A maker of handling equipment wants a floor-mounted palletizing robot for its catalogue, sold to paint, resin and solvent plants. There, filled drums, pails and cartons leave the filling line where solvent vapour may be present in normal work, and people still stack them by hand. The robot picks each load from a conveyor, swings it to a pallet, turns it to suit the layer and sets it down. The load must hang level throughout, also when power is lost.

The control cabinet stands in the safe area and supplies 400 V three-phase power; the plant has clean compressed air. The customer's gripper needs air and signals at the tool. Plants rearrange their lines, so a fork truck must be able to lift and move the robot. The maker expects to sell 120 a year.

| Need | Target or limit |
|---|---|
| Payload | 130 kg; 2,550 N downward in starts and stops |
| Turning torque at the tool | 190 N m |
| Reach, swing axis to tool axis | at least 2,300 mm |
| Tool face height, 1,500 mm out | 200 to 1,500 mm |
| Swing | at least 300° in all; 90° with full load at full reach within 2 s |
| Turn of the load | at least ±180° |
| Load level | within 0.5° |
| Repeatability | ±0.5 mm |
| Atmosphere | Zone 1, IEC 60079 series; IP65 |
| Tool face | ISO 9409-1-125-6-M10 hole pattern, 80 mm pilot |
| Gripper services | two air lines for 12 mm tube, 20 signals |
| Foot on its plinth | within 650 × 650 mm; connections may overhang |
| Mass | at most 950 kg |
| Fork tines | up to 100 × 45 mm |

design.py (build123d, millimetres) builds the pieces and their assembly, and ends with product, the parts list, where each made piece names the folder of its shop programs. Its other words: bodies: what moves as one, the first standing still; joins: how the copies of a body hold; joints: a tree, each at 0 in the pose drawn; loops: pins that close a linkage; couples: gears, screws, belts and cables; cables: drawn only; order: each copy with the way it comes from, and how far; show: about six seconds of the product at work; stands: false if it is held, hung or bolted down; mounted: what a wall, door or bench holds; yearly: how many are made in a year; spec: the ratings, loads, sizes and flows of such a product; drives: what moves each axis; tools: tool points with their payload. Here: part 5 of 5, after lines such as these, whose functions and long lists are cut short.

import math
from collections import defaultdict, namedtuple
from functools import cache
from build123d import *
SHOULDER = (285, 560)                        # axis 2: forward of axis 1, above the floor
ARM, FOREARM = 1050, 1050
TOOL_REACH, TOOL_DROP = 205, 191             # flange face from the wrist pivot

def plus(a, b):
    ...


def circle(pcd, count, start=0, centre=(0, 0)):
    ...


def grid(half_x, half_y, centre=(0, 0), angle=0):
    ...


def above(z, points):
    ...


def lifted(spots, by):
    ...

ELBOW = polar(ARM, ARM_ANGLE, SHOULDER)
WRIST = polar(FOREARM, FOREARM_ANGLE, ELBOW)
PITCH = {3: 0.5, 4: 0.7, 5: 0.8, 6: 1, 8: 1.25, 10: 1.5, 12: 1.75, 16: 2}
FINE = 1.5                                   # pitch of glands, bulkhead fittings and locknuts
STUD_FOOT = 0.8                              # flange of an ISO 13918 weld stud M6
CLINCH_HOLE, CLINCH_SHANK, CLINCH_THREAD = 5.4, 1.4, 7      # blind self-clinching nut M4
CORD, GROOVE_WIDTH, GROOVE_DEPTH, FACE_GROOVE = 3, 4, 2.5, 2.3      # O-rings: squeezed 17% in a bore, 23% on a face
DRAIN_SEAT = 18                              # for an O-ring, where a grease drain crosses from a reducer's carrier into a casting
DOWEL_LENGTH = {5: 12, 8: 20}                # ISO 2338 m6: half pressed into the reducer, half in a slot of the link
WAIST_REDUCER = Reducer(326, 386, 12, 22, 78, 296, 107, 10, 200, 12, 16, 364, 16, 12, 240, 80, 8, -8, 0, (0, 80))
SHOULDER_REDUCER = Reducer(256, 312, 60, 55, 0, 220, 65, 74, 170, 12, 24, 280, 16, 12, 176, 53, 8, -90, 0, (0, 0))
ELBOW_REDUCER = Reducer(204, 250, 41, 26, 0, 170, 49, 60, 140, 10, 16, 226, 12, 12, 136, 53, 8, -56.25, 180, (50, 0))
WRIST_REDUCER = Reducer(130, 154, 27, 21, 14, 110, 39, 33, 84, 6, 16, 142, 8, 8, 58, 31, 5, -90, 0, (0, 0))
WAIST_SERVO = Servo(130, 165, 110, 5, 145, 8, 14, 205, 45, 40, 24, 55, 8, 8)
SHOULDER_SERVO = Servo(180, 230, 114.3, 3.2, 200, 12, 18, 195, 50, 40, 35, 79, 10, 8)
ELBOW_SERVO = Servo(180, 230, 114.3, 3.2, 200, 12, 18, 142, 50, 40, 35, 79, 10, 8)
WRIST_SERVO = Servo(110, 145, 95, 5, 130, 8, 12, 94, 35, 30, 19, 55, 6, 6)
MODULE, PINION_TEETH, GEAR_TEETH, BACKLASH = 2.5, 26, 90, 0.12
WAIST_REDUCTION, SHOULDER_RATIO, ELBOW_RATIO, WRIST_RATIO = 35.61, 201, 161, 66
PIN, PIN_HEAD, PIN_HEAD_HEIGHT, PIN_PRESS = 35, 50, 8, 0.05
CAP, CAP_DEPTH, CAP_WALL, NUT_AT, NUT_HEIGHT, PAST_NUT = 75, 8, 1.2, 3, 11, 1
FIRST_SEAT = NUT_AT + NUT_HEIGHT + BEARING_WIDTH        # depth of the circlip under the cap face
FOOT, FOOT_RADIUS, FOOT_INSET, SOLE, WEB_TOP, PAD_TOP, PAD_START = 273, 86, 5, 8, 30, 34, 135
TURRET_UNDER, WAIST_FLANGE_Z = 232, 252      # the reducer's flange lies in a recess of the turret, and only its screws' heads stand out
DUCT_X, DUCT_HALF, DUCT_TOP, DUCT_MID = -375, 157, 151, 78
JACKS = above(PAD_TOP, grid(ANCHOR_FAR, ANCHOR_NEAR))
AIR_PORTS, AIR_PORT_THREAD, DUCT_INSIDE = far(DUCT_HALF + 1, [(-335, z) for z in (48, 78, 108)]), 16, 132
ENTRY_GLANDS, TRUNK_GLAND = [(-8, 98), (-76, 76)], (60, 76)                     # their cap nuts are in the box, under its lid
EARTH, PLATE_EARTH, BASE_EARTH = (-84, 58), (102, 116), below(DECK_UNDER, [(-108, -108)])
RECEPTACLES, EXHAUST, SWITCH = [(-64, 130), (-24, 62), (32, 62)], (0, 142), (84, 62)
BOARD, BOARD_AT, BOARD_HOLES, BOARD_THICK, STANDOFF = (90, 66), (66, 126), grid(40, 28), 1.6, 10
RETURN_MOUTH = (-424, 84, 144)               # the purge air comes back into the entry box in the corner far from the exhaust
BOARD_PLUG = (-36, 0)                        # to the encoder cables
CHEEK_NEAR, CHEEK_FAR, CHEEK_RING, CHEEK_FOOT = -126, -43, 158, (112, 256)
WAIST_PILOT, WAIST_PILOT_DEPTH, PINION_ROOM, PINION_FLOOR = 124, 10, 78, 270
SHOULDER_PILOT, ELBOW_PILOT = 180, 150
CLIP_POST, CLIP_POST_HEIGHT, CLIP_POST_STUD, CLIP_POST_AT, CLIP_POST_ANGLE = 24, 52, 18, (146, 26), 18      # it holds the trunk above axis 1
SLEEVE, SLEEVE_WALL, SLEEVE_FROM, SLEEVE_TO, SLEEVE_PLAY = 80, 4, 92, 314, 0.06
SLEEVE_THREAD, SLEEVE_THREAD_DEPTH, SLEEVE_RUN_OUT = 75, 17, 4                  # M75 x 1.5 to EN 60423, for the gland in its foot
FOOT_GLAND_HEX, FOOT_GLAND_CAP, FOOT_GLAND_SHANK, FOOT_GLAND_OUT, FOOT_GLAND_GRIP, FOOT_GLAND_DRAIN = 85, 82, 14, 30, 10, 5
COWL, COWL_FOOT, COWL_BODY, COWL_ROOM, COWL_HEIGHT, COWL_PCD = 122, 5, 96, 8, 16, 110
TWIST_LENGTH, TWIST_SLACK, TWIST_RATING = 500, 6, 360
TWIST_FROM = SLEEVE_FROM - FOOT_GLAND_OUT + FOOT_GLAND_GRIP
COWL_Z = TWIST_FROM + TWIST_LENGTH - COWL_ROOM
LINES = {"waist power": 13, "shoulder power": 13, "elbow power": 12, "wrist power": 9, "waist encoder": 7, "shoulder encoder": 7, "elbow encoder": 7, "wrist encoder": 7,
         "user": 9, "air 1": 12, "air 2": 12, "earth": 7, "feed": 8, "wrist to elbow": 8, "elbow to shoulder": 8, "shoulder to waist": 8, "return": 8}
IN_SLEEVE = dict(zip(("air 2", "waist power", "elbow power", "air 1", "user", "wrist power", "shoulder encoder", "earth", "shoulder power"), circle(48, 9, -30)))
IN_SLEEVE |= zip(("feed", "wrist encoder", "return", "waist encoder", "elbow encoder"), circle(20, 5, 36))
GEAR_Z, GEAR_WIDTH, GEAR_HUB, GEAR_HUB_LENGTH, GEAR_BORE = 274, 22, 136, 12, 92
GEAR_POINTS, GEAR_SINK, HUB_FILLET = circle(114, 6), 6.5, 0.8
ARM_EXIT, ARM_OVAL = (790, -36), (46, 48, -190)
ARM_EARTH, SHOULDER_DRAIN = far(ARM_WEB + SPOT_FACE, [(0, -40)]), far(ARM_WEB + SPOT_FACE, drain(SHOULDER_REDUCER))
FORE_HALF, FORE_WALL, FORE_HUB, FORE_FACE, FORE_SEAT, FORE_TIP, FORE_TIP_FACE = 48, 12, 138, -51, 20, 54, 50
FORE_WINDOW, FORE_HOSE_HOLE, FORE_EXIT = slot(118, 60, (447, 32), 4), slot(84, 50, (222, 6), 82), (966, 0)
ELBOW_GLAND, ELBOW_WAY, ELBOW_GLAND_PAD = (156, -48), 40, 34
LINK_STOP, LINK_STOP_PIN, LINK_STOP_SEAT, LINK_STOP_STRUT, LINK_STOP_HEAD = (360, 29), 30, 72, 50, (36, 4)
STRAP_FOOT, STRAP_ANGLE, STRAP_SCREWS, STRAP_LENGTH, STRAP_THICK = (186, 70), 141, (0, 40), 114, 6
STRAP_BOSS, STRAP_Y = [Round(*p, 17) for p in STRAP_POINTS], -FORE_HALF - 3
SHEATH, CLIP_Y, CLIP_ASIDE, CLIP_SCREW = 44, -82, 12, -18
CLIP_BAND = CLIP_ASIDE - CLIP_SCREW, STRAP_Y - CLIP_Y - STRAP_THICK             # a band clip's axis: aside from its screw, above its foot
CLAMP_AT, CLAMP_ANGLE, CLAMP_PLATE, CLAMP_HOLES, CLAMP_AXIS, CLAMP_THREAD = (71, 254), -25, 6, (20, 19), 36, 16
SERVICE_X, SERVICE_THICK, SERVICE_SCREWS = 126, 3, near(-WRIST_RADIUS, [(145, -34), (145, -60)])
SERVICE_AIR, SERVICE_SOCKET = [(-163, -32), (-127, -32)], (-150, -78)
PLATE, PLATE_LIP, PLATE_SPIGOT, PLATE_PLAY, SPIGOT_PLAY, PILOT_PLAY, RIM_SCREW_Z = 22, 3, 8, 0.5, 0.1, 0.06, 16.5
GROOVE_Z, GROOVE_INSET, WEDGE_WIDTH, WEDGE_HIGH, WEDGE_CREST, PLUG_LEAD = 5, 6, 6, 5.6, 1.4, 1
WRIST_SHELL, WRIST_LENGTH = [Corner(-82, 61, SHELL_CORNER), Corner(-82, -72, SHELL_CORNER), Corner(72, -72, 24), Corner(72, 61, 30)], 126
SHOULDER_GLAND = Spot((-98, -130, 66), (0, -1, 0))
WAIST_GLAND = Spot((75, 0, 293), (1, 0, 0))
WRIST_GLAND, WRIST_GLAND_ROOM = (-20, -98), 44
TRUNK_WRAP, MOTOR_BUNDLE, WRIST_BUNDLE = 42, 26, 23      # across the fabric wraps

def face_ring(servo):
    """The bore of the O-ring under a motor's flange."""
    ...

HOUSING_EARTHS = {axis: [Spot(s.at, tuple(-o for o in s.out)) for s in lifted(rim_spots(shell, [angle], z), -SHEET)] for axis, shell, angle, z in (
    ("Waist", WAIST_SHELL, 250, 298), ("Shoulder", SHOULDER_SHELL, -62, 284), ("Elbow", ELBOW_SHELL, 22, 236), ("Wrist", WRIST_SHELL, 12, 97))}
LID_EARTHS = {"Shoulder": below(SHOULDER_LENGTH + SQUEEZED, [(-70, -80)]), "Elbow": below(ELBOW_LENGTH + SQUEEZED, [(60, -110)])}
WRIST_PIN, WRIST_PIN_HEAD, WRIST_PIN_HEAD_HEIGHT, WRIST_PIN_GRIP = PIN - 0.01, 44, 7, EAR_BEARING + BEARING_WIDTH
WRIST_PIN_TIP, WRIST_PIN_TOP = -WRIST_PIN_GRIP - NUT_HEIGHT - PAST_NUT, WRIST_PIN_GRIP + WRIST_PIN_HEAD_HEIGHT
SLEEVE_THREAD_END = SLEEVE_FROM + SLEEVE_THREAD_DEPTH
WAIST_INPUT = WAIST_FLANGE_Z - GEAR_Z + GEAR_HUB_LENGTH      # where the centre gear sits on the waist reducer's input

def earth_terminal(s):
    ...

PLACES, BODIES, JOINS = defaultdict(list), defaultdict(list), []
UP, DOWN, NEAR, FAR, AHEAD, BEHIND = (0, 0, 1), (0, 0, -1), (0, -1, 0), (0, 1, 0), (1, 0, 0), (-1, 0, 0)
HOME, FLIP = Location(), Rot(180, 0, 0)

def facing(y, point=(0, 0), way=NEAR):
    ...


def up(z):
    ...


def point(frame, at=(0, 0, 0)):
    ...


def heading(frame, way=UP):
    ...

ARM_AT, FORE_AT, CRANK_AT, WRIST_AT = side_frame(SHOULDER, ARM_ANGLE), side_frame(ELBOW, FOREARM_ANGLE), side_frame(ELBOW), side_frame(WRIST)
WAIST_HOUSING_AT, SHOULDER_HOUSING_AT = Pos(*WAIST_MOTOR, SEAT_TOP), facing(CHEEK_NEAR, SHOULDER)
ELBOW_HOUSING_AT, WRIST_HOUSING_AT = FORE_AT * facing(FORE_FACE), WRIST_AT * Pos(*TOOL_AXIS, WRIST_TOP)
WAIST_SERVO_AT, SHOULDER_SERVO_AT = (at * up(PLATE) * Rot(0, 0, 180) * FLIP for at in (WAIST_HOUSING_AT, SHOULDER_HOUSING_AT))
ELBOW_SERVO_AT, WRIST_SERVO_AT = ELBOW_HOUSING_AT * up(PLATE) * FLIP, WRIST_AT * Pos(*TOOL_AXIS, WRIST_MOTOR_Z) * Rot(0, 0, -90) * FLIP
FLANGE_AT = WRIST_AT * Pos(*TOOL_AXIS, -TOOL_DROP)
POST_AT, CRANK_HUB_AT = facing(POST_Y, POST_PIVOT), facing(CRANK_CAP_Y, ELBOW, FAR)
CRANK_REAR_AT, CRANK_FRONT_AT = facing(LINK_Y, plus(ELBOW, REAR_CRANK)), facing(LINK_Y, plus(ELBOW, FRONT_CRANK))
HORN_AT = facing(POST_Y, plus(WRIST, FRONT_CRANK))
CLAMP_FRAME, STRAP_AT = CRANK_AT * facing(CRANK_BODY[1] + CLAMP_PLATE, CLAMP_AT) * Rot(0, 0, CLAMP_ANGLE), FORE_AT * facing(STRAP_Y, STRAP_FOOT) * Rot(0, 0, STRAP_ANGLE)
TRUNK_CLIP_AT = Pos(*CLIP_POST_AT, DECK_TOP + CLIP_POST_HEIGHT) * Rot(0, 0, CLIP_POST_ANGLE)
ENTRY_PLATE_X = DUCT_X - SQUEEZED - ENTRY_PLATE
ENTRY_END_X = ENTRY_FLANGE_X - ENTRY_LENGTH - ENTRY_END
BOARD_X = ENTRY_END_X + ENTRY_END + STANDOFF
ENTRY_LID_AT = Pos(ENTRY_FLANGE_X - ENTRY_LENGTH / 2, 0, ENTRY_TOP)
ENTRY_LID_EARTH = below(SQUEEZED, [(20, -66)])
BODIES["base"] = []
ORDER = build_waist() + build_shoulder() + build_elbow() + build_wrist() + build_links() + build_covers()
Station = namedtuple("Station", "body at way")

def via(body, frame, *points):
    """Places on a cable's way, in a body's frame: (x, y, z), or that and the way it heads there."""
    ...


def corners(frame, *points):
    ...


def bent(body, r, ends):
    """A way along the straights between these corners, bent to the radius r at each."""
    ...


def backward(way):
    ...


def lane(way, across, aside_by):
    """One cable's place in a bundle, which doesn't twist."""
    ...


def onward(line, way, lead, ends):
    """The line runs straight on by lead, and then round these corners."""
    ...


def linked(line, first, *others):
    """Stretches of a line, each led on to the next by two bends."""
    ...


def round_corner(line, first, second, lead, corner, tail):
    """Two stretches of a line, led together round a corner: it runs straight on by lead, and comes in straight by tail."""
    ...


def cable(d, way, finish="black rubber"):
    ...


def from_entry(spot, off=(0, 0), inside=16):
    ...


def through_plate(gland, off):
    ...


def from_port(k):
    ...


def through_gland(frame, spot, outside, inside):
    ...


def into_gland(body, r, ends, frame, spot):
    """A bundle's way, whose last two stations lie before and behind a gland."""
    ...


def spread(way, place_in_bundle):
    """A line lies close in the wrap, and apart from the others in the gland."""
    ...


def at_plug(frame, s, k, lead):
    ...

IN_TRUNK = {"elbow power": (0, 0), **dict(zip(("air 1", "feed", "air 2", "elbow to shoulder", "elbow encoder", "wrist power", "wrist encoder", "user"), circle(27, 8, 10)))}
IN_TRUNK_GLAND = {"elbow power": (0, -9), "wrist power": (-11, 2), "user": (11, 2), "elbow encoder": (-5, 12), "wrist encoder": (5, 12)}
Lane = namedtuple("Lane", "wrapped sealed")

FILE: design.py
POWER_LANE, ENCODER_LANE, INLET_LANE, OUTLET_LANE = Lane((5.5, 0), (7, 0)), Lane((-7, 0), (-10, 0)), Lane((-2.5, 7.3), (-3.6, 8.8)), Lane((-2.5, -7.3), (-3.6, -8.8))
IN_WRIST_BUNDLE = {"wrist power": (6.6, 0), "wrist encoder": (-7.6, 0), "feed": (-1.2, 7), "wrist to elbow": (-1.2, -7)}

# Under the sleeve's gland the lines lie still: how far each drops to its bend, and the place that it then heads for.
UNDER_SLEEVE = {"waist power": (50, (-200, -22, 50)), "shoulder power": (51, (-200, -78, 54)), "elbow power": (50, (-200, 14, 48)), "wrist power": (36, (-200, 22, 64)),
                "waist encoder": (33, (-200, -86, 64)), "shoulder encoder": (31, (-200, -54, 90)), "elbow encoder": (39, (-200, -26, 64)), "wrist encoder": (26, (-200, 36, 64)),
                "user": (38, (-200, 66, 76)), "air 1": (47, (-200, 66, 52)), "air 2": (59, (-200, -40, 82)), "earth": (38, (-44, -54, 50)),
                "feed": (36, (-200, 46, 54)), "return": (34, (-200, -20, 72))}
# Over the cowl they turn with the turret: how far each rises to its arch, where it turns down beside the standpipe, and its straight into the wrap.
OVER_COWL = {"shoulder power": (42, (-38, -106), 55), "elbow power": (51, (88, -24), 48), "wrist power": (31, (-14, 82), 45),
             "shoulder encoder": (23, (-8, -66), 20), "elbow encoder": (27, (52, -46), 28), "wrist encoder": (27, (36, 56), 41),
             "user": (29, (0, 76), 36), "air 1": (40, (6, 110), 30), "air 2": (39, (90, 24), 39), "earth": (40, (54, -26), 19), "feed": (38, (14, 64), 18)}
WAIST_WAY = via("turret", WAIST_HOUSING_AT, *[(lifted([WAIST_GLAND], by)[0].at, BEHIND) for by in (24, -14)])
SHOULDER_LOOP = into_gland("turret", 48, corners(HOME, (16, -120, 388), (26, -156, 388), (88, -206, 324), (SHOULDER[0] + SHOULDER_GLAND.at[0], CHEEK_NEAR - SHOULDER_GLAND.at[2], 324)),
                           SHOULDER_HOUSING_AT, SHOULDER_GLAND)
IN_TRUNK_CLIP = via("turret", TRUNK_CLIP_AT, *[((x, *CLIP_BAND), AHEAD) for x in (-16, 16)])
ARM_WAY = (IN_TRUNK_CLIP + via("turret", HOME, (240, 84, 402))
           + via("lower arm", ARM_AT, (-128, 88, -12), ((-40, 88, -92), (1, 0, -0.35)), (110, 88, -96), (310, 96, -72), (520, 108, -42), ((680, 112, -36), AHEAD), ((ARM_EXIT[0], 166, ARM_EXIT[1]), (1, 1.1, -0.1))))
# The loop behind the crank is long enough for the lower arm's whole swing.
CRANK_WAY = (via("crank", CRANK_AT, (104, 256, -146), (-4, 294, -98), ((-44, 304, 0), UP), (14, 300, 84), ((100, 290, 116), (1, -0.15, 0.4)), ((156, 276, 178), (-0.05, -0.15, 1)))
             + via("crank", CLAMP_FRAME, ((44, 0, -CLAMP_AXIS), BEHIND), ((-44, 0, -CLAMP_AXIS), BEHIND)))
ELBOW_ARCH = (via("crank", CRANK_AT, (-122, 228, 366), (-208, 124, 388)) + via("forearm", CRANK_AT, (-200, 10, 326), (-110, -44, 236))
              + via("forearm", STRAP_AT, ((STRAP_LENGTH + 10, CLIP_ASIDE, STRAP_Y - CLIP_Y), BEHIND), ((10, CLIP_ASIDE + 4, STRAP_Y - CLIP_Y), (-1, 0.15, -0.1))))
FORE_MOUTH = via("forearm", FORE_AT, ((FORE_HOSE_HOLE[0].x / 2 + FORE_HOSE_HOLE[1].x / 2 - 1, -FORE_HALF + 6, 0), (0.05, 1, -0.6)))
TRUNK = ARM_WAY + CRANK_WAY + ELBOW_ARCH + FORE_MOUTH
ELBOW_BRANCH = via("forearm", ELBOW_HOUSING_AT, *[((*ELBOW_GLAND, z), UP) for z in (-FORE_WALL, PLATE + 24)])
# The lines lie in a bow in the forearm and slide in its slot. The loop outside lies flat across the gap behind the wrist's housing, which is never under 34.
FORE_WAY = via("forearm", FORE_AT, ((LINK_STOP[0], 0, -20), (1, 0, 0.15)), ((540, 0, 54), AHEAD), ((740, 0, 6), (1, 0, -0.1)), ((880, 0, 8), (1, 0, 0.2)),
               ((FORE_EXIT[0] - 4, -3, 54), (1, 0.05, 0.95)), ((FOREARM - 22, 22, 88), (1, 0.35, 0.55)))
WRIST_LOOP = (lane(FORE_WAY, 6, 0) + via("wrist", WRIST_AT, ((112, -36, 138), (0.65, -0.75, 0.15)))
              + bent("wrist", 34, corners(WRIST_AT, (142, -68, 146), (TOOL_REACH + WRIST_GLAND[0], WRIST_GLAND[1], 158)) + through_gland(WRIST_HOUSING_AT, above(WRIST_LENGTH, [WRIST_GLAND])[0], 14, 10)))


def up_axis_1(line, start):
    """Its place stands still in the sleeve's gland, and turns with the turret in the cowl. Its slack between the two is not drawn"""
    drop, toward = UNDER_SLEEVE[line]
    in_gland = via("base", up(TWIST_FROM), *[((*IN_SLEEVE[line], z), DOWN) for z in (0, -FOOT_GLAND_GRIP)])
    in_cowl = via("turret", up(COWL_Z), *[((*IN_SLEEVE[line], z), UP) for z in (COWL_ROOM, COWL_HEIGHT)])
    return linked(line, start, backward(onward(line, in_gland, drop, corners(HOME, toward)))) + in_cowl


def over_cowl(line, first, second):
    rise, down_at, tail = OVER_COWL[line]
    return round_corner(line, first, second, rise, (*down_at, COWL_Z + COWL_HEIGHT + rise), tail)


def from_receptacle(line, k, off, gland, place_in_gland):
    return up_axis_1(line, linked(line, from_entry(RECEPTACLES[k], off), through_plate(gland, place_in_gland)))


def up_trunk(line, start):
    return over_cowl(line, start, lane(TRUNK, *IN_TRUNK[line]))


def by_trunk(line, k, off):
    return up_trunk(line, from_receptacle(line, k, off, TRUNK_GLAND, IN_TRUNK_GLAND[line]))


def in_waist(line, place_in_bundle, lead, points, plug=()):
    """This gland's insert has the power cable on top."""
    across, aside_by = place_in_bundle.sealed
    return onward(line, lane(WAIST_WAY, -aside_by, -across), lead, corners(WAIST_HOUSING_AT, *points) + list(plug))


def in_shoulder(line, place_in_bundle, lead, points, plug=()):
    return onward(line, spread(SHOULDER_LOOP, place_in_bundle), lead, corners(SHOULDER_HOUSING_AT, *points) + list(plug))


def in_elbow(line, place_in_bundle, lead, points, plug=()):
    at = [Station(s.body, s.at + Vector(heading(ELBOW_HOUSING_AT, (-place_in_bundle.sealed[0], place_in_bundle.sealed[1], 0))), s.way) for s in ELBOW_BRANCH]
    return onward(line, at, lead, corners(ELBOW_HOUSING_AT, *points) + list(plug))


def in_wrist(line, lead, points, plug=()):
    return onward(line, lane(WRIST_LOOP, *IN_WRIST_BUNDLE[line]), lead, corners(WRIST_HOUSING_AT, *points) + list(plug))


def to_service(place_in_forearm, spot, rise, *over):
    """From the forearm's slot over the gap, and down into an elbow on the service bracket."""
    return lane(FORE_WAY, *place_in_forearm) + via("wrist", WRIST_AT, *over, ((SERVICE_X - 18, spot[0], spot[1] + rise), DOWN))


def for_torsion(line, drawn, kind="cable"):
    """Names what is bought for a line that passes axis 1."""
    name = f"{line}: PUR robot {kind} for torsion of +-{TWIST_RATING} degrees a metre, laid {TWIST_LENGTH + TWIST_SLACK} long from sleeve gland to cowl"
    return {"name": name, **drawn} if line in IN_SLEEVE else drawn


def to_motor(line, *stretches, led=linked):
    return for_torsion(line, cable(LINES[line], led(line, *stretches), "orange rubber" if "power" in line and "wrist" not in line else "black rubber"))


def air_line(line, *stretches):
    return for_torsion(line, cable(LINES[line], linked(line, *stretches), "black plastic" if "air" in line else "blue plastic"), "tube")


def lug(body, frame, spot, by, way=1):
    return via(body, frame, (lifted([spot], by)[0].at, tuple(way * o for o in spot.out)))


def earth_lead(d, *stretches):
    return cable(d, sum(stretches, []), "#7ab020 plastic")


SERVOS = {"Waist": ("turret", WAIST_HOUSING_AT, WAIST_SERVO_AT, WAIST_SERVO), "Shoulder": ("turret", SHOULDER_HOUSING_AT, SHOULDER_SERVO_AT, SHOULDER_SERVO),
          "Elbow": ("forearm", ELBOW_HOUSING_AT, ELBOW_SERVO_AT, ELBOW_SERVO), "Wrist": ("wrist", WRIST_HOUSING_AT, WRIST_SERVO_AT, WRIST_SERVO)}
POWER_PINS, ENCODER_PINS, TO_BOARD = circle(26, 5, 54), circle(14, 4, 45), (BOARD_X + 9, *plus(BOARD_AT, BOARD_PLUG))
CABLES = [
    # power, with the earth core and the pairs for brake and thermistor
    to_motor("waist power", from_receptacle("waist power", 0, POWER_PINS[0], ENTRY_GLANDS[0], POWER_LANE.sealed),
             in_waist("waist power", POWER_LANE, 21, [(4, 46, 296), (-157, 46, 292), (-157, -38, 292), (-96, -38, 292)], at_plug(WAIST_SERVO_AT, WAIST_SERVO, 0, 19))),
    to_motor("shoulder power", from_receptacle("shoulder power", 0, POWER_PINS[3], ENTRY_GLANDS[1], POWER_LANE.sealed),
             in_shoulder("shoulder power", POWER_LANE, 44, [], at_plug(SHOULDER_SERVO_AT, SHOULDER_SERVO, 0, 48)), led=over_cowl),
    to_motor("elbow power", by_trunk("elbow power", 0, POWER_PINS[4]), in_elbow("elbow power", POWER_LANE, 30, [], at_plug(ELBOW_SERVO_AT, ELBOW_SERVO, 0, 66))),
    to_motor("wrist power", by_trunk("wrist power", 0, POWER_PINS[1]), in_wrist("wrist power", 28, [], at_plug(WRIST_SERVO_AT, WRIST_SERVO, 0, 12))),
    # encoders: pairs for 5 V, data and the backup cell
    to_motor("waist encoder", from_receptacle("waist encoder", 1, ENCODER_PINS[0], ENTRY_GLANDS[0], ENCODER_LANE.sealed),
             in_waist("waist encoder", ENCODER_LANE, 14, [(14, -38, 282), (-118, -38, 278), (-118, 14, 278)], at_plug(WAIST_SERVO_AT, WAIST_SERVO, 1, 14))),
    to_motor("shoulder encoder", from_receptacle("shoulder encoder", 1, ENCODER_PINS[2], ENTRY_GLANDS[1], ENCODER_LANE.sealed),
             in_shoulder("shoulder encoder", ENCODER_LANE, 66, [], at_plug(SHOULDER_SERVO_AT, SHOULDER_SERVO, 1, 44)), led=over_cowl),
    to_motor("elbow encoder", by_trunk("elbow encoder", 1, ENCODER_PINS[1]), in_elbow("elbow encoder", ENCODER_LANE, 30, [], at_plug(ELBOW_SERVO_AT, ELBOW_SERVO, 1, 90))),
    to_motor("wrist encoder", by_trunk("wrist encoder", 1, ENCODER_PINS[3]), in_wrist("wrist encoder", 28, [], at_plug(WRIST_SERVO_AT, WRIST_SERVO, 1, 12))),
    # the user's signals and air; the air lines pass through no purged room
    for_torsion("user", cable(LINES["user"], linked("user", by_trunk("user", 2, (0, 0)),
                                                    to_service((-2, 17), SERVICE_SOCKET, 20, ((96, -44, 108), (0.3, -1, 0)), (106, -112, 84), ((104, -145, 0), DOWN))))),
    air_line("air 1", up_trunk("air 1", up_axis_1("air 1", from_port(1))), to_service((-11, 7), SERVICE_AIR[0], 20, ((98, -60, 152), (0.3, -1, 0)), (102, -140, 122), ((104, -163, 50), DOWN))),
    air_line("air 2", up_trunk("air 2", up_axis_1("air 2", from_port(2))), to_service((-11, -6), SERVICE_AIR[1], 20, ((92, -50, 132), (0.1, -1, 0)), (86, -112, 106), ((98, -127, 44), (0.25, 0, -1)))),
    # purge: one path through all five rooms in turn. In each, the tube that comes and the tube that goes end open, at opposite ends
    air_line("feed", up_trunk("feed", up_axis_1("feed", from_port(0))), in_wrist("feed", 34, [(-40, -62, 68), (-66, -20, 40), (-64, 10, -25)])),
    air_line("wrist to elbow", backward(in_wrist("wrist to elbow", 40, [(WRIST_GLAND[0] + 22, -106, 26)])), in_elbow("wrist to elbow", OUTLET_LANE, 30, [(140, -88, 246), (-70, -62, 250)])),
    air_line("elbow to shoulder", round_corner(
        "elbow to shoulder", backward(linked("elbow to shoulder", lane(TRUNK, *IN_TRUNK["elbow to shoulder"]), in_elbow("elbow to shoulder", INLET_LANE, 20, [(176, -20, 74)]))),
        in_shoulder("elbow to shoulder", INLET_LANE, 86, [(-106, 40, 250), (-70, 72, 296), (-20, 84, 296)]), 8, (16, -90, 406), 9)),
    air_line("shoulder to waist", round_corner(
        "shoulder to waist", backward(in_shoulder("shoulder to waist", OUTLET_LANE, 44, [(-36, -104, 56), (70, -108, 48)])),
        in_waist("shoulder to waist", INLET_LANE, 30, [(38, -68, 290), (58, -62, 60)]), 62, (-18, -70, 572), 25)),
    air_line("return", up_axis_1("return", backward(onward("return", backward(through_plate(ENTRY_GLANDS[0], INLET_LANE.sealed)), 26, corners(HOME, RETURN_MOUTH)))),
             in_waist("return", OUTLET_LANE, 12, [(14, 46, 280), (-142, 46, 278), (-142, 46, 150)])),
    # the backup board's four pairs to the encoder cables' plugs, and the two purge contacts, each with its NAMUR resistors inside it
    *[cable(3, via("base", HOME, ((*TO_BOARD[:2], TO_BOARD[2] + 7.5 - 5 * k), AHEAD), (ENTRY_END_X + 56, 2, 100 - 5 * k)) + backward(from_entry(RECEPTACLES[1], pin))) for k, pin in enumerate(ENCODER_PINS)],
    cable(4, from_entry(SWITCH) + via("base", HOME, (ENTRY_END_X + 50, 34, 46)) + backward(from_entry(RECEPTACLES[1]))),
    cable(4, from_entry(EXHAUST) + via("base", HOME, (ENTRY_END_X + 54, EXHAUST[0], 100)) + backward(from_entry(RECEPTACLES[1]))),
    # protective earth: receptacle, entry box and its lid, entry plate, base, lower arm; and from each motor to its housing and lid
    earth_lead(7, from_entry(RECEPTACLES[0], POWER_PINS[2]), via("base", HOME, (ENTRY_END_X + 60, -96, 94)), backward(from_entry(EARTH, inside=14))),
    earth_lead(7, from_entry(EARTH, inside=14), via("base", HOME, (ENTRY_END_X + 70, -20, 44), (ENTRY_END_X + 96, 76, 70), ((ENTRY_PLATE_X - 8, *PLATE_EARTH), AHEAD))),
    earth_lead(4, from_entry(EARTH, inside=14), via("base", HOME, (ENTRY_END_X + 50, -106, 70), (ENTRY_END_X + 96, -106, 116)), lug("base", ENTRY_LID_AT, ENTRY_LID_EARTH[0], 12, -1)),
    earth_lead(7, via("base", HOME, ((DUCT_X + 6, *PLATE_EARTH), AHEAD), (-296, 76, 96), (-210, 36, 104), (-132, -80, 86)), lug("base", HOME, BASE_EARTH[0], 6, -1)),

    for_torsion("earth", earth_lead(7, over_cowl("earth", up_axis_1("earth", lug("base", HOME, BASE_EARTH[0], 6)), lane(ARM_WAY[:3], -30, 0)),
                                    via("lower arm", ARM_AT, (-96, 70, -40), (-40, 88, -40)), lug("lower arm", ARM_AT, ARM_EARTH[0], 6, -1))),
    *[earth_lead(4, lug(body, servo_at, earth_terminal(s), 0), lug(body, at, HOUSING_EARTHS[axis][0], 12, -1)) for axis, (body, at, servo_at, s) in SERVOS.items()],
    *[earth_lead(4, lug(*SERVOS[axis][:2], HOUSING_EARTHS[axis][0], 12), lug(*SERVOS[axis][:2], LID_EARTHS[axis][0], 12, -1)) for axis in LID_EARTHS],
    # fabric wraps, and wear sleeves in the turret's clip and over the elbow
    cable(TRUNK_WRAP, TRUNK),
    cable(MOTOR_BUNDLE, SHOULDER_LOOP[:-2]),
    cable(WRIST_BUNDLE, WRIST_LOOP[3:-1]),
    cable(SHEATH, IN_TRUNK_CLIP),
    cable(SHEATH, CRANK_WAY[-2:] + ELBOW_ARCH),
]

# ================================================================ product
ORANGE, BLACK, GREY = "#ff8a00 paint", "black paint", "#b8bcc0 paint"
IRON, STEEL, SHEET_STEEL, ALUMINIUM, FKM = "ductile iron", "mild steel S235", "steel DC01", "aluminium 6061-T6", "rubber FKM"
MADE = [
    (IRON, ORANGE, "Base, Turret, Lower arm, Forearm, Crank, Upper link, Rear link"),
    ("aluminium A356", ORANGE, "Wrist"),
    (STEEL, ORANGE, "Shoulder ring, Elbow ring, Shoulder lid, Elbow lid, Wrist foot, Wrist tab, Wrist box flange, Hatch, Ear cover"),
    (SHEET_STEEL, ORANGE, "Waist housing, Shoulder housing, Elbow housing, Wrist housing, Side box, Side box end, Wrist box, Wrist box floor, Wrist box top, Wrist stay"),
    (ALUMINIUM, ORANGE, "Waist plate, Shoulder plate, Elbow plate, Waist lid, Wrist lid"),
    (STEEL, BLACK, "Port cover, Arm plate, Fork plate, Fork pocket, Sheath strap, Sheath bracket, Service bracket"),
    (STEEL, GREY, "Entry plate, Entry flange, Entry end, Entry top, Entry lid"),
    (SHEET_STEEL, GREY, "Entry box"),
    (FKM, "black rubber", "Shoulder gasket, Elbow gasket, Wrist gasket, Wrist box gasket, Port gasket, Hatch gasket, Duct gasket, Entry gasket"),
    ("alloy steel 42CrMo4", "blackened steel", "Pivot pin, Wrist pin, Stop pin, Stop dog, Stop bar, Link stop"),
    (STEEL, "blackened steel", "Crush tube"),
    ("case-hardening steel 16MnCr5", "blackened steel", "Centre gear, Waist pinion"),
    ("steel C45", "blackened steel", "Seal ring, Wrist spacer, Cable sleeve, Clip post, Tool flange"),
    ("FR4", "green plastic", "Backup board"),
    (STEEL, ORANGE, "Standpipe, Standpipe foot, Standpipe head"),
    (FKM, "black rubber", "Standpipe gasket"),
]
PIECES = {name: {"folder": name.lower().replace(" ", "_"), "material": material, "finish": finish} for material, finish, names in MADE for name in names.split(", ")}
STANDARDS = {"cap screw": "ISO4762", "button screw": "ISO7380", "countersunk screw": "ISO10642", "jack screw": "ISO4026", "set screw": "ISO4026", "plug": "ISO4026"}
# Cap screws from M10 up, and all that hold a reducer, are class 12.9. Every screw is set with thread-locking compound, which is no piece
# and is not listed as a join, since the screws come out again
for name in PLACES:
    kind, _, size = name.lower().removeprefix("painted ").removeprefix("black ").rpartition(" m")
    if kind in STANDARDS:
        black = name.startswith("Black") or int(size.split("x")[0]) >= 10
        finish = ORANGE if name.startswith("Painted") or kind == "plug" else "blackened steel" if black else "zinc steel"
        PIECES[name] = {"bought": f"{STANDARDS[kind]} M{size}", "finish": finish}


def bought(what, material, finish, grams=None, threads=()):
    return {"bought": what, "material": material, "finish": finish, **({"grams": grams} if grams else {}), **({"threads": list(threads)} if threads else {})}


def thread(d, start, end, points=((0, 0),), pitch=None, male=False):
    return [{"male": male, "d": d, "pitch": pitch or PITCH[d], "from": [round(x, 3), round(y, 3), start], "to": [round(x, 3), round(y, 3), end]} for x, y in points]


def bought_ring(inside):
    return {"bought": f"ORING {inside:g}x{CORD}", "material": FKM, "finish": "black rubber"}


def drive_pieces(axis, r, s, reducer_name, servo_name, reducer_kg, servo_kg, case_points, carrier_start):
    part = lambda share, finish="steel", threads=(): bought(reducer_name, "steel", finish, round(1000 * reducer_kg * share), threads)
    unit = lambda share, material, finish, threads=(): bought(servo_name, material, finish, round(1000 * servo_kg * share), threads)
    return {
        f"{axis} reducer case": part(0.33, ORANGE, thread(r.bolt, 0, r.thick, case_points) if case_points else ()),
        f"{axis} reducer carrier": part(0.63, threads=thread(r.out_bolt, r.face, r.face - 2 * r.out_bolt - 2, circle(r.out_pcd, r.out_bolts, carrier_start))
                                        + thread(10, r.face, r.face - 8, [r.drain]) * (r is WRIST_REDUCER)),
        f"{axis} main bearing": part(0),
        f"{axis} input gear": part(0, threads=thread(6, WAIST_INPUT, WAIST_INPUT + 10, GEAR_POINTS) if r is WAIST_REDUCER else ()),
        f"{axis} O-ring": bought_ring(r.body - 2 * GROOVE_DEPTH),
        f"{axis} motor ring": bought_ring(s.spigot if s is WRIST_SERVO else face_ring(s)),
        f"{axis} motor": unit(0.6, "aluminium", BLACK),
        f"{axis} rotor": unit(0.24, "steel", "steel", thread(s.tap, s.reach, s.reach - 2.5 * s.tap)),
        f"{axis} brake": unit(0.14, "steel", BLACK),
        f"{axis} encoder": unit(0.02, "plastic", "#b01818 plastic"),
        f"{axis} cord": bought(f"closed-cell FKM sponge wedge seal {WEDGE_HIGH} x {WEDGE_HIGH}, vulcanised endless for the {axis.lower()} housing", "foam", "black rubber"),
    }


SERVO = "AC servo motor 400 V {} kW {} N m, to 3000 rpm, {} flange, with shaft seal, 24 V brake, thermal protector (PTC thermistor) and 23-bit absolute encoder"
REDUCER = "{} cycloidal reducer size {}, {}:1, {} N m at 15 rpm, {} N m to start and stop"
PIECES |= drive_pieces("Waist", WAIST_REDUCER, WAIST_SERVO, REDUCER.format("hollow", "320C", WAIST_REDUCTION, 3136, 7840) + ", tilting moment 20580 N m and 39200 for a moment",
                       SERVO.format(5, 19, 130), 79.5, 19, None, 15)
PIECES |= drive_pieces("Shoulder", SHOULDER_REDUCER, SHOULDER_SERVO, REDUCER.format("two-stage", 500, SHOULDER_RATIO, 4900, 12250), SERVO.format(6.5, 42, 180), 55, 33,
                       circle(SHOULDER_REDUCER.pcd, SHOULDER_REDUCER.bolts, 7.5), 15)
PIECES |= drive_pieces("Elbow", ELBOW_REDUCER, ELBOW_SERVO, REDUCER.format("two-stage", 180, ELBOW_RATIO, 1800, 4500), SERVO.format(4.4, 28.4, 180), 23.5, 22.5,
                       circle(ELBOW_REDUCER.pcd, ELBOW_REDUCER.bolts), 15)
PIECES |= drive_pieces("Wrist", WRIST_REDUCER, WRIST_SERVO, REDUCER.format("two-stage", 42, WRIST_RATIO, 412, 1029), SERVO.format(1.2, 4, 110), 6.3, 5.5, None, 22.5)
PIECES |= {f"Dowel {d}x{length}": {"bought": f"ISO2338 {d}x{length}"} for d, length in DOWEL_LENGTH.items()}
PIECES |= {f"Sealing screw M{d}x{length}": bought(f"self-sealing screw M{d} x {length}, with an FKM ring under its head", "stainless steel", "stainless steel", None, thread(d, 0, -length, male=True))
           for d, length in ((5, 10), (4, 10), (4, 12))}
PIECES |= {f"{axis} spigot ring": bought_ring(pilot - 2 * GROOVE_DEPTH) for axis, pilot in (("Waist", WAIST_PILOT), ("Shoulder", SHOULDER_PILOT), ("Elbow", ELBOW_PILOT))}
PIECES["Clip post"]["threads"] = thread(12, -CLIP_POST_STUD, -3, male=True)
PIECES["Wrist pin"]["threads"] = thread(PIN, WRIST_PIN_TIP, -WRIST_PIN_GRIP, pitch=FINE, male=True)
PIECES["Cable sleeve"]["threads"] = thread(SLEEVE_THREAD, SLEEVE_FROM, SLEEVE_THREAD_END, pitch=FINE)
PIECES["Base"]["threads"] = thread(16, 0, PAD_TOP, [s.at[:2] for s in JACKS])
PIECES |= {
    "Bearing cup": bought("tapered roller bearing 32007, 35 x 62 x 18", "steel", "steel", 75),
    "Bearing cone": bought("tapered roller bearing 32007, 35 x 62 x 18", "steel", "steel", 150),
    "Pivot seal": bought("shaft seal 45 x 62 x 7, FKM", FKM, "black rubber", 14),
    "Sleeve seal": bought("shaft seal 80 x 100 x 10, FKM", FKM, "black rubber", 45),
    "Pivot nut": bought("slotted prevailing-torque locknut GUK M35 x 1.5, with nylon ring", "steel", "zinc steel", 70, thread(PIN, 0, NUT_HEIGHT, pitch=FINE)),
    "Cone spacer": bought("support ring DIN 988 35 x 45 x 2, graded in steps of 0.02", "steel", "steel"),
    "Circlip": {**bought("internal circlip DIN 472 62 x 2", "spring steel", "blackened steel", 15), "flexible": True},
    "Shim": bought("shim ring DIN 988 50 x 62 x 0.5", "steel", "steel"),
    "Blind nut M4": bought("blind self-clinching nut M4", "steel", "zinc steel", None, thread(4, -CLINCH_SHANK, CLINCH_THREAD - CLINCH_SHANK)),
    "Blind standoff": bought("blind self-clinching standoff M3 x 16", "steel", "zinc steel", None, thread(3, 16, 8)),
    "Earth stud": bought("weld stud ISO 13918 PT M6 x 12", "mild steel", "copper", None, thread(6, 12, STUD_FOOT, male=True)),
    "End cap": bought("sealing end cap 75 x 8, FKM", FKM, "black rubber", 25),      # it has a steel core, and only its skin is squeezed
    "Buffer": bought("polyurethane stop buffer 44 x 38 x 22, on a steel foot", "polyurethane", "#d8d030 plastic", 70),
    "Long buffer": bought("polyurethane stop buffer 64 x 38 x 22, on a steel foot", "polyurethane", "#d8d030 plastic", 105),
    "Link stop pad": bought("polyurethane bush 44 x 40, 92 Shore A, a tight fit on a 30 pin", "polyurethane", "black plastic", 40),
    "Sleeve cowl": bought("round split cable entry, IP65, with gasket and split FKM inserts for 14 lines", "PA6-GF30", "black plastic", 130),
    "Sleeve gland": bought("cable gland M75 x 1.5, 66 bore, with split FKM insert for 14 lines", "PA6", "black plastic", 140, thread(SLEEVE_THREAD, 0, -FOOT_GLAND_SHANK, pitch=FINE, male=True)),
    "Drain valve": bought("umbrella check valve 22, FKM", FKM, "black rubber", 1),
    "Drain O-ring": bought_ring(DRAIN_SEAT - 2 * CORD),
    "Entry O-ring": bought("O-ring 228 x 3, FKM, laid in an oblong groove", FKM, "black rubber"),
    "Sleeve bush": bought("push-in end bush for 72 bore tube", "PA6", "black plastic", 16),
    "Shaft washer": bought("shaft end washer 8.4 x 32 x 3", "steel", "zinc steel"),
    "Nut M16": {"bought": "ISO4032 M16"},
    "Washer M16": {"bought": "ISO7089 M16"},
    "Locknut M16": {"bought": "ISO4035 M16x1.5"},
    "Locknut M20": bought("gland locknut M20 x 1.5", "brass", "nickel", 10, thread(20, 0, 5, pitch=FINE)),
    "Locknut M25": bought("gland locknut M25 x 1.5", "brass", "nickel", 11, thread(25, 0, 5, pitch=FINE)),
    "Locknut M32": bought("gland locknut M32 x 1.5", "brass", "nickel", 13, thread(32, 0, 5, pitch=FINE)),
    "Locknut M40": bought("gland locknut M40 x 1.5", "brass", "nickel", 22, thread(40, 0, 5, pitch=FINE)),
    "Gland M40": bought("Ex e cable gland M40 x 1.5, 34 bore, with split multi-hole insert", "brass", "black plastic", 150, thread(40, 0, -14, pitch=FINE, male=True)),
    "Gland M32": bought("Ex e cable gland M32 x 1.5, 26 bore, with split multi-hole insert", "brass", "black plastic", 70, thread(32, 0, -10, pitch=FINE, male=True)),
    "Gland M50": bought("Ex e cable gland M50 x 1.5 with split multi-hole insert", "brass", "black plastic", 230, thread(50, 0, -14, pitch=FINE, male=True)),
    "Locknut M50": bought("gland locknut M50 x 1.5", "brass", "nickel", 28, thread(50, 0, 5, pitch=FINE)),
    "Toothed washer": bought("toothed lock washer DIN 6798 A 6.4", "steel", "zinc steel"),
    "Earth nut": {"bought": "ISO4032 M6"},
    "Grease nipple": bought("grease nipple DIN 71412 A, M10 taper", "steel", "zinc steel", None, thread(10, 0, -8, male=True)),
    "Power receptacle": bought("Ex e keyed receptacle, 13 poles 630 V 40 A and 16 poles 24 V 3 A, M50 x 1.5", "brass", "nickel", 520, thread(50, 0, -16, pitch=FINE, male=True)),
    "Signal receptacle": bought("Ex i keyed receptacle, 26 poles, 30 V 0.25 A, M32 x 1.5", "brass", "nickel", 240, thread(32, 0, -16, pitch=FINE, male=True)),
    "User receptacle": bought("Ex i keyed receptacle, 26 poles, 30 V 0.1 A, M25 x 1.5", "brass", "nickel", 140, thread(25, 0, -14, pitch=FINE, male=True)),
    "Air fitting": bought("push-in stud fitting for 12 tube, M16 x 1.5 taper", "brass", "nickel", 40, thread(AIR_PORT_THREAD, 0, -12, pitch=FINE, male=True)),
    "Purge fitting": bought("push-in stud fitting for 8 tube, M16 x 1.5 taper", "brass", "nickel", 30, thread(AIR_PORT_THREAD, 0, -12, pitch=FINE, male=True)),
    "Exhaust valve": bought("purge exhaust and relief valve with spark arrester and Ex i flow contact, 1k and 10k NAMUR resistors at the contact, M16 x 1.5", "stainless steel", "stainless steel", 180, thread(16, 0, -16, pitch=FINE, male=True)),
    "Pressure switch": bought("Ex i pressure switch 50 Pa, 24 V 0.1 A, 1k and 10k NAMUR resistors at the contact, M16 x 1.5", "stainless steel", "stainless steel", 120, thread(16, 0, -16, pitch=FINE, male=True)),
    "Air elbow": bought("bulkhead push-in elbow for 12 tube, M20 x 1.5", "brass", "nickel", 70, thread(20, 0, -12, pitch=FINE, male=True)),
    "Signal socket": bought("Ex i keyed elbow socket, 26 poles, 30 V 0.1 A, M20 x 1.5", "brass", "nickel", 110, thread(20, 0, -12, pitch=FINE, male=True)),
    "Band clip": bought("band clip for 44 conduit", "stainless steel", "stainless steel", 35),
    "Sheath clamp": bought("block clamp for 44 conduit", "PA6", "black plastic", 130, thread(6, 0, -CLAMP_THREAD, grid(*CLAMP_HOLES))),
}


def hinge(name, on, moves, frame, way=UP, **more):
    return {"name": name, "type": "hinge", "on": on, "moves": moves, "at": point(frame), "axis": heading(frame, way), **more}


def geared(rotor, joint, ratio, axis):
    return {"follows": rotor, "drive": joint, "ratio": ratio, "between": [f"{axis} input gear-1", f"{axis} reducer carrier-1"], "unit": True}


def drive(axis, joint, rated, peak, speed):
    return {"joint": joint, "by": [f"{axis} motor-1", f"{axis} rotor-1"], "rated": rated, "peak": peak, "speed": speed, "brake": True}


product = {
    "name": "Four-axis explosion-proof palletizing robot",
    "yearly": 120,
    "pieces": PIECES,
    "bodies": dict(BODIES),
    "joins": JOINS,
    "joints": [
        hinge("waist", "base", "turret", up(WAIST_FLANGE_Z), range=[-160, 160]),
        hinge("shoulder", "turret", "lower arm", facing(CHEEK_FAR, SHOULDER, FAR), range=[-1, 125]),
        # The elbow's range is against the lower arm, and all of it is used only together with the shoulder: the controller also keeps the forearm
        # between 100 degrees below level and 5 above, 14 short of the link stop, and the flange above the floor
        hinge("elbow", "lower arm", "forearm", facing(FORE_SEAT, ELBOW), range=[-4.5, 158.5]),
        hinge("wrist pivot", "forearm", "wrist", facing(0, WRIST)),
        hinge("flange", "wrist", "flange", FLANGE_AT, range=[-360, 360]),
        hinge("crank pivot", "lower arm", "crank", CRANK_HUB_AT * up(-FIRST_SEAT)),
        hinge("rear link pivot", "turret", "rear link", POST_AT * up(-FIRST_SEAT)),
        hinge("upper link pivot", "crank", "upper link", CRANK_FRONT_AT * up(-FIRST_SEAT)),
        hinge("centre gear", "turret", "centre gear", up(GEAR_Z)),
        hinge("waist rotor", "turret", "waist rotor", WAIST_SERVO_AT, DOWN),
        hinge("shoulder rotor", "turret", "shoulder rotor", SHOULDER_SERVO_AT),
        hinge("elbow rotor", "forearm", "elbow rotor", ELBOW_SERVO_AT),
        hinge("wrist rotor", "wrist", "wrist rotor", WRIST_SERVO_AT, DOWN),
    ],
    "loops": [{"between": ["rear link", "crank"], "at": point(CRANK_REAR_AT * up(-FIRST_SEAT)), "axis": list(FAR)},
              {"between": ["upper link", "wrist"], "at": point(HORN_AT * up(-FIRST_SEAT)), "axis": list(FAR)}],
    "couples": [geared("centre gear", "waist", WAIST_REDUCTION, "Waist"),
                {"follows": "waist rotor", "drive": "centre gear", "ratio": -GEAR_TEETH / PINION_TEETH, "between": ["Waist pinion-1", "Centre gear-1"]},
                geared("shoulder rotor", "shoulder", SHOULDER_RATIO, "Shoulder"), geared("elbow rotor", "elbow", ELBOW_RATIO, "Elbow"), geared("wrist rotor", "flange", WRIST_RATIO, "Wrist")],
    # Rated: the motor's torque, less 10% for its closed housing, through the gearing at 80%, or what the reducer bears for its rated life at that axis's
    # mean speed (7.5 rpm for axis 2, 9 for axis 3) where that is less. Peak: three times the motor's torque, or the reducer's limit to start and stop.
    # Speed is the top speed, which the controller allows at less than the rated torque. The links carry the load's moment about the wrist's pivot,
    # so weight and payload ask 1950 N m of axis 3. Axis 1's bearings allow a tilting moment of 20580 N m: weight and payload at full reach give 7630,
    # a swing at top speed 11300, and axis 2's peak torque 14100.
    "drives": [drive("Waist", "waist", 1680, 5600, 146), drive("Shoulder", "shoulder", 6000, 12250, 89), drive("Elbow", "elbow", 2080, 4500, 104), drive("Wrist", "flange", 190, 630, 271)],
    "tools": [{"on": "Tool flange-1", "at": point(FLANGE_AT), "payload_kg": 130}],
    # Supply, from the cabinet in the safe area. By the power receptacle, live only while the purge is proved: 400 V three-phase behind a 32 A breaker from four servo
    # drives (peak 34, 40, 30 and 9 A for axes 1 to 4), 24 V 6 A for the four brakes, one fused output each, and the four thermistor inputs.
    # By the signal receptacle, all intrinsically safe through the cabinet's barriers: 5 V 0.25 A and a data pair for each encoder, and the two purge contacts.
    # Each contact has its own pair and holds its own resistors, 1k in series and 10k across: 1k is closed, 11k open, and a shorted or broken lead stops the robot.
    # By the user's receptacle, likewise through barriers and keyed apart: 26 cores of 24 V 90 mA to the wrist's socket, for sensors and Ex i valves.
    # Each motor has a power cable (three phases, earth, brake pair, thermistor pair) and a screened encoder cable (5 V, data and cell pairs), each with its keyed plug.
    # The backup board's fused 3.6 V cell joins each encoder cable at its plug behind the receptacle, and holds the turn counts while the supply is off; it is changed through the entry box's lid with the 5 V on.
    # Turret, forearm and wrist are earthed by their motors' earth cores, each steel housing and lid by a 4 mm2 lead from its motor, and entry box, base and
    # lower arm by a 16 mm2 lead. The site's bond goes on the outer stud.
    # Purge air comes in at the lowest port of the duct, and goes through the wrist's, elbow's, shoulder's and waist's housings and the entry box, one after another,
    # to the exhaust valve. So all five rooms get the same 20 l/min, the first stands under 50 mbar, and flow and pressure at the last prove them all.
    # The drives start after 15 minutes, 300 l for rooms of 40; under 50 Pa, or at the two-channel stop button, their contactors open and the brakes close.
    # The user's two air lines come in at the duct's upper ports and end at the wrist's service bracket.
    "cables": CABLES,
    "order": ORDER,
    "show": [{"move": {"shoulder": 62, "elbow": 52}, "seconds": 1.2},
             {"move": {"shoulder": 36, "elbow": 42}, "seconds": 0.8},
             {"move": {"waist": -100, "flange": 180}, "seconds": 1.7},
             {"move": {"shoulder": 82, "elbow": 84}, "seconds": 1.0},
             {"move": {"shoulder": 40, "elbow": 44}, "seconds": 0.8},
             {"move": {"waist": 0, "flange": 0, "shoulder": 0, "elbow": 0}, "seconds": 1.5}],
    "stands": False,
    "mounted": ["Base-1"],
    "spec": {"grams": 820000, "volts": 400, "ip": 65, "mates": [["Tool flange-1", "PCD 125"]],
             # the rated load at twice its weight, and the flange's rated torque
             "loads": [{"on": "Tool flange-1", "newtons": 2550, "way": list(DOWN), "at": point(FLANGE_AT)}, {"joint": "flange", "newton_metres": 190}],
             "flows": [{"of": "air", "bar": 0.005, "in": list(RETURN_MOUTH), "out": [ENTRY_END_X - 4, *EXHAUST], "bore": 6}]},
}
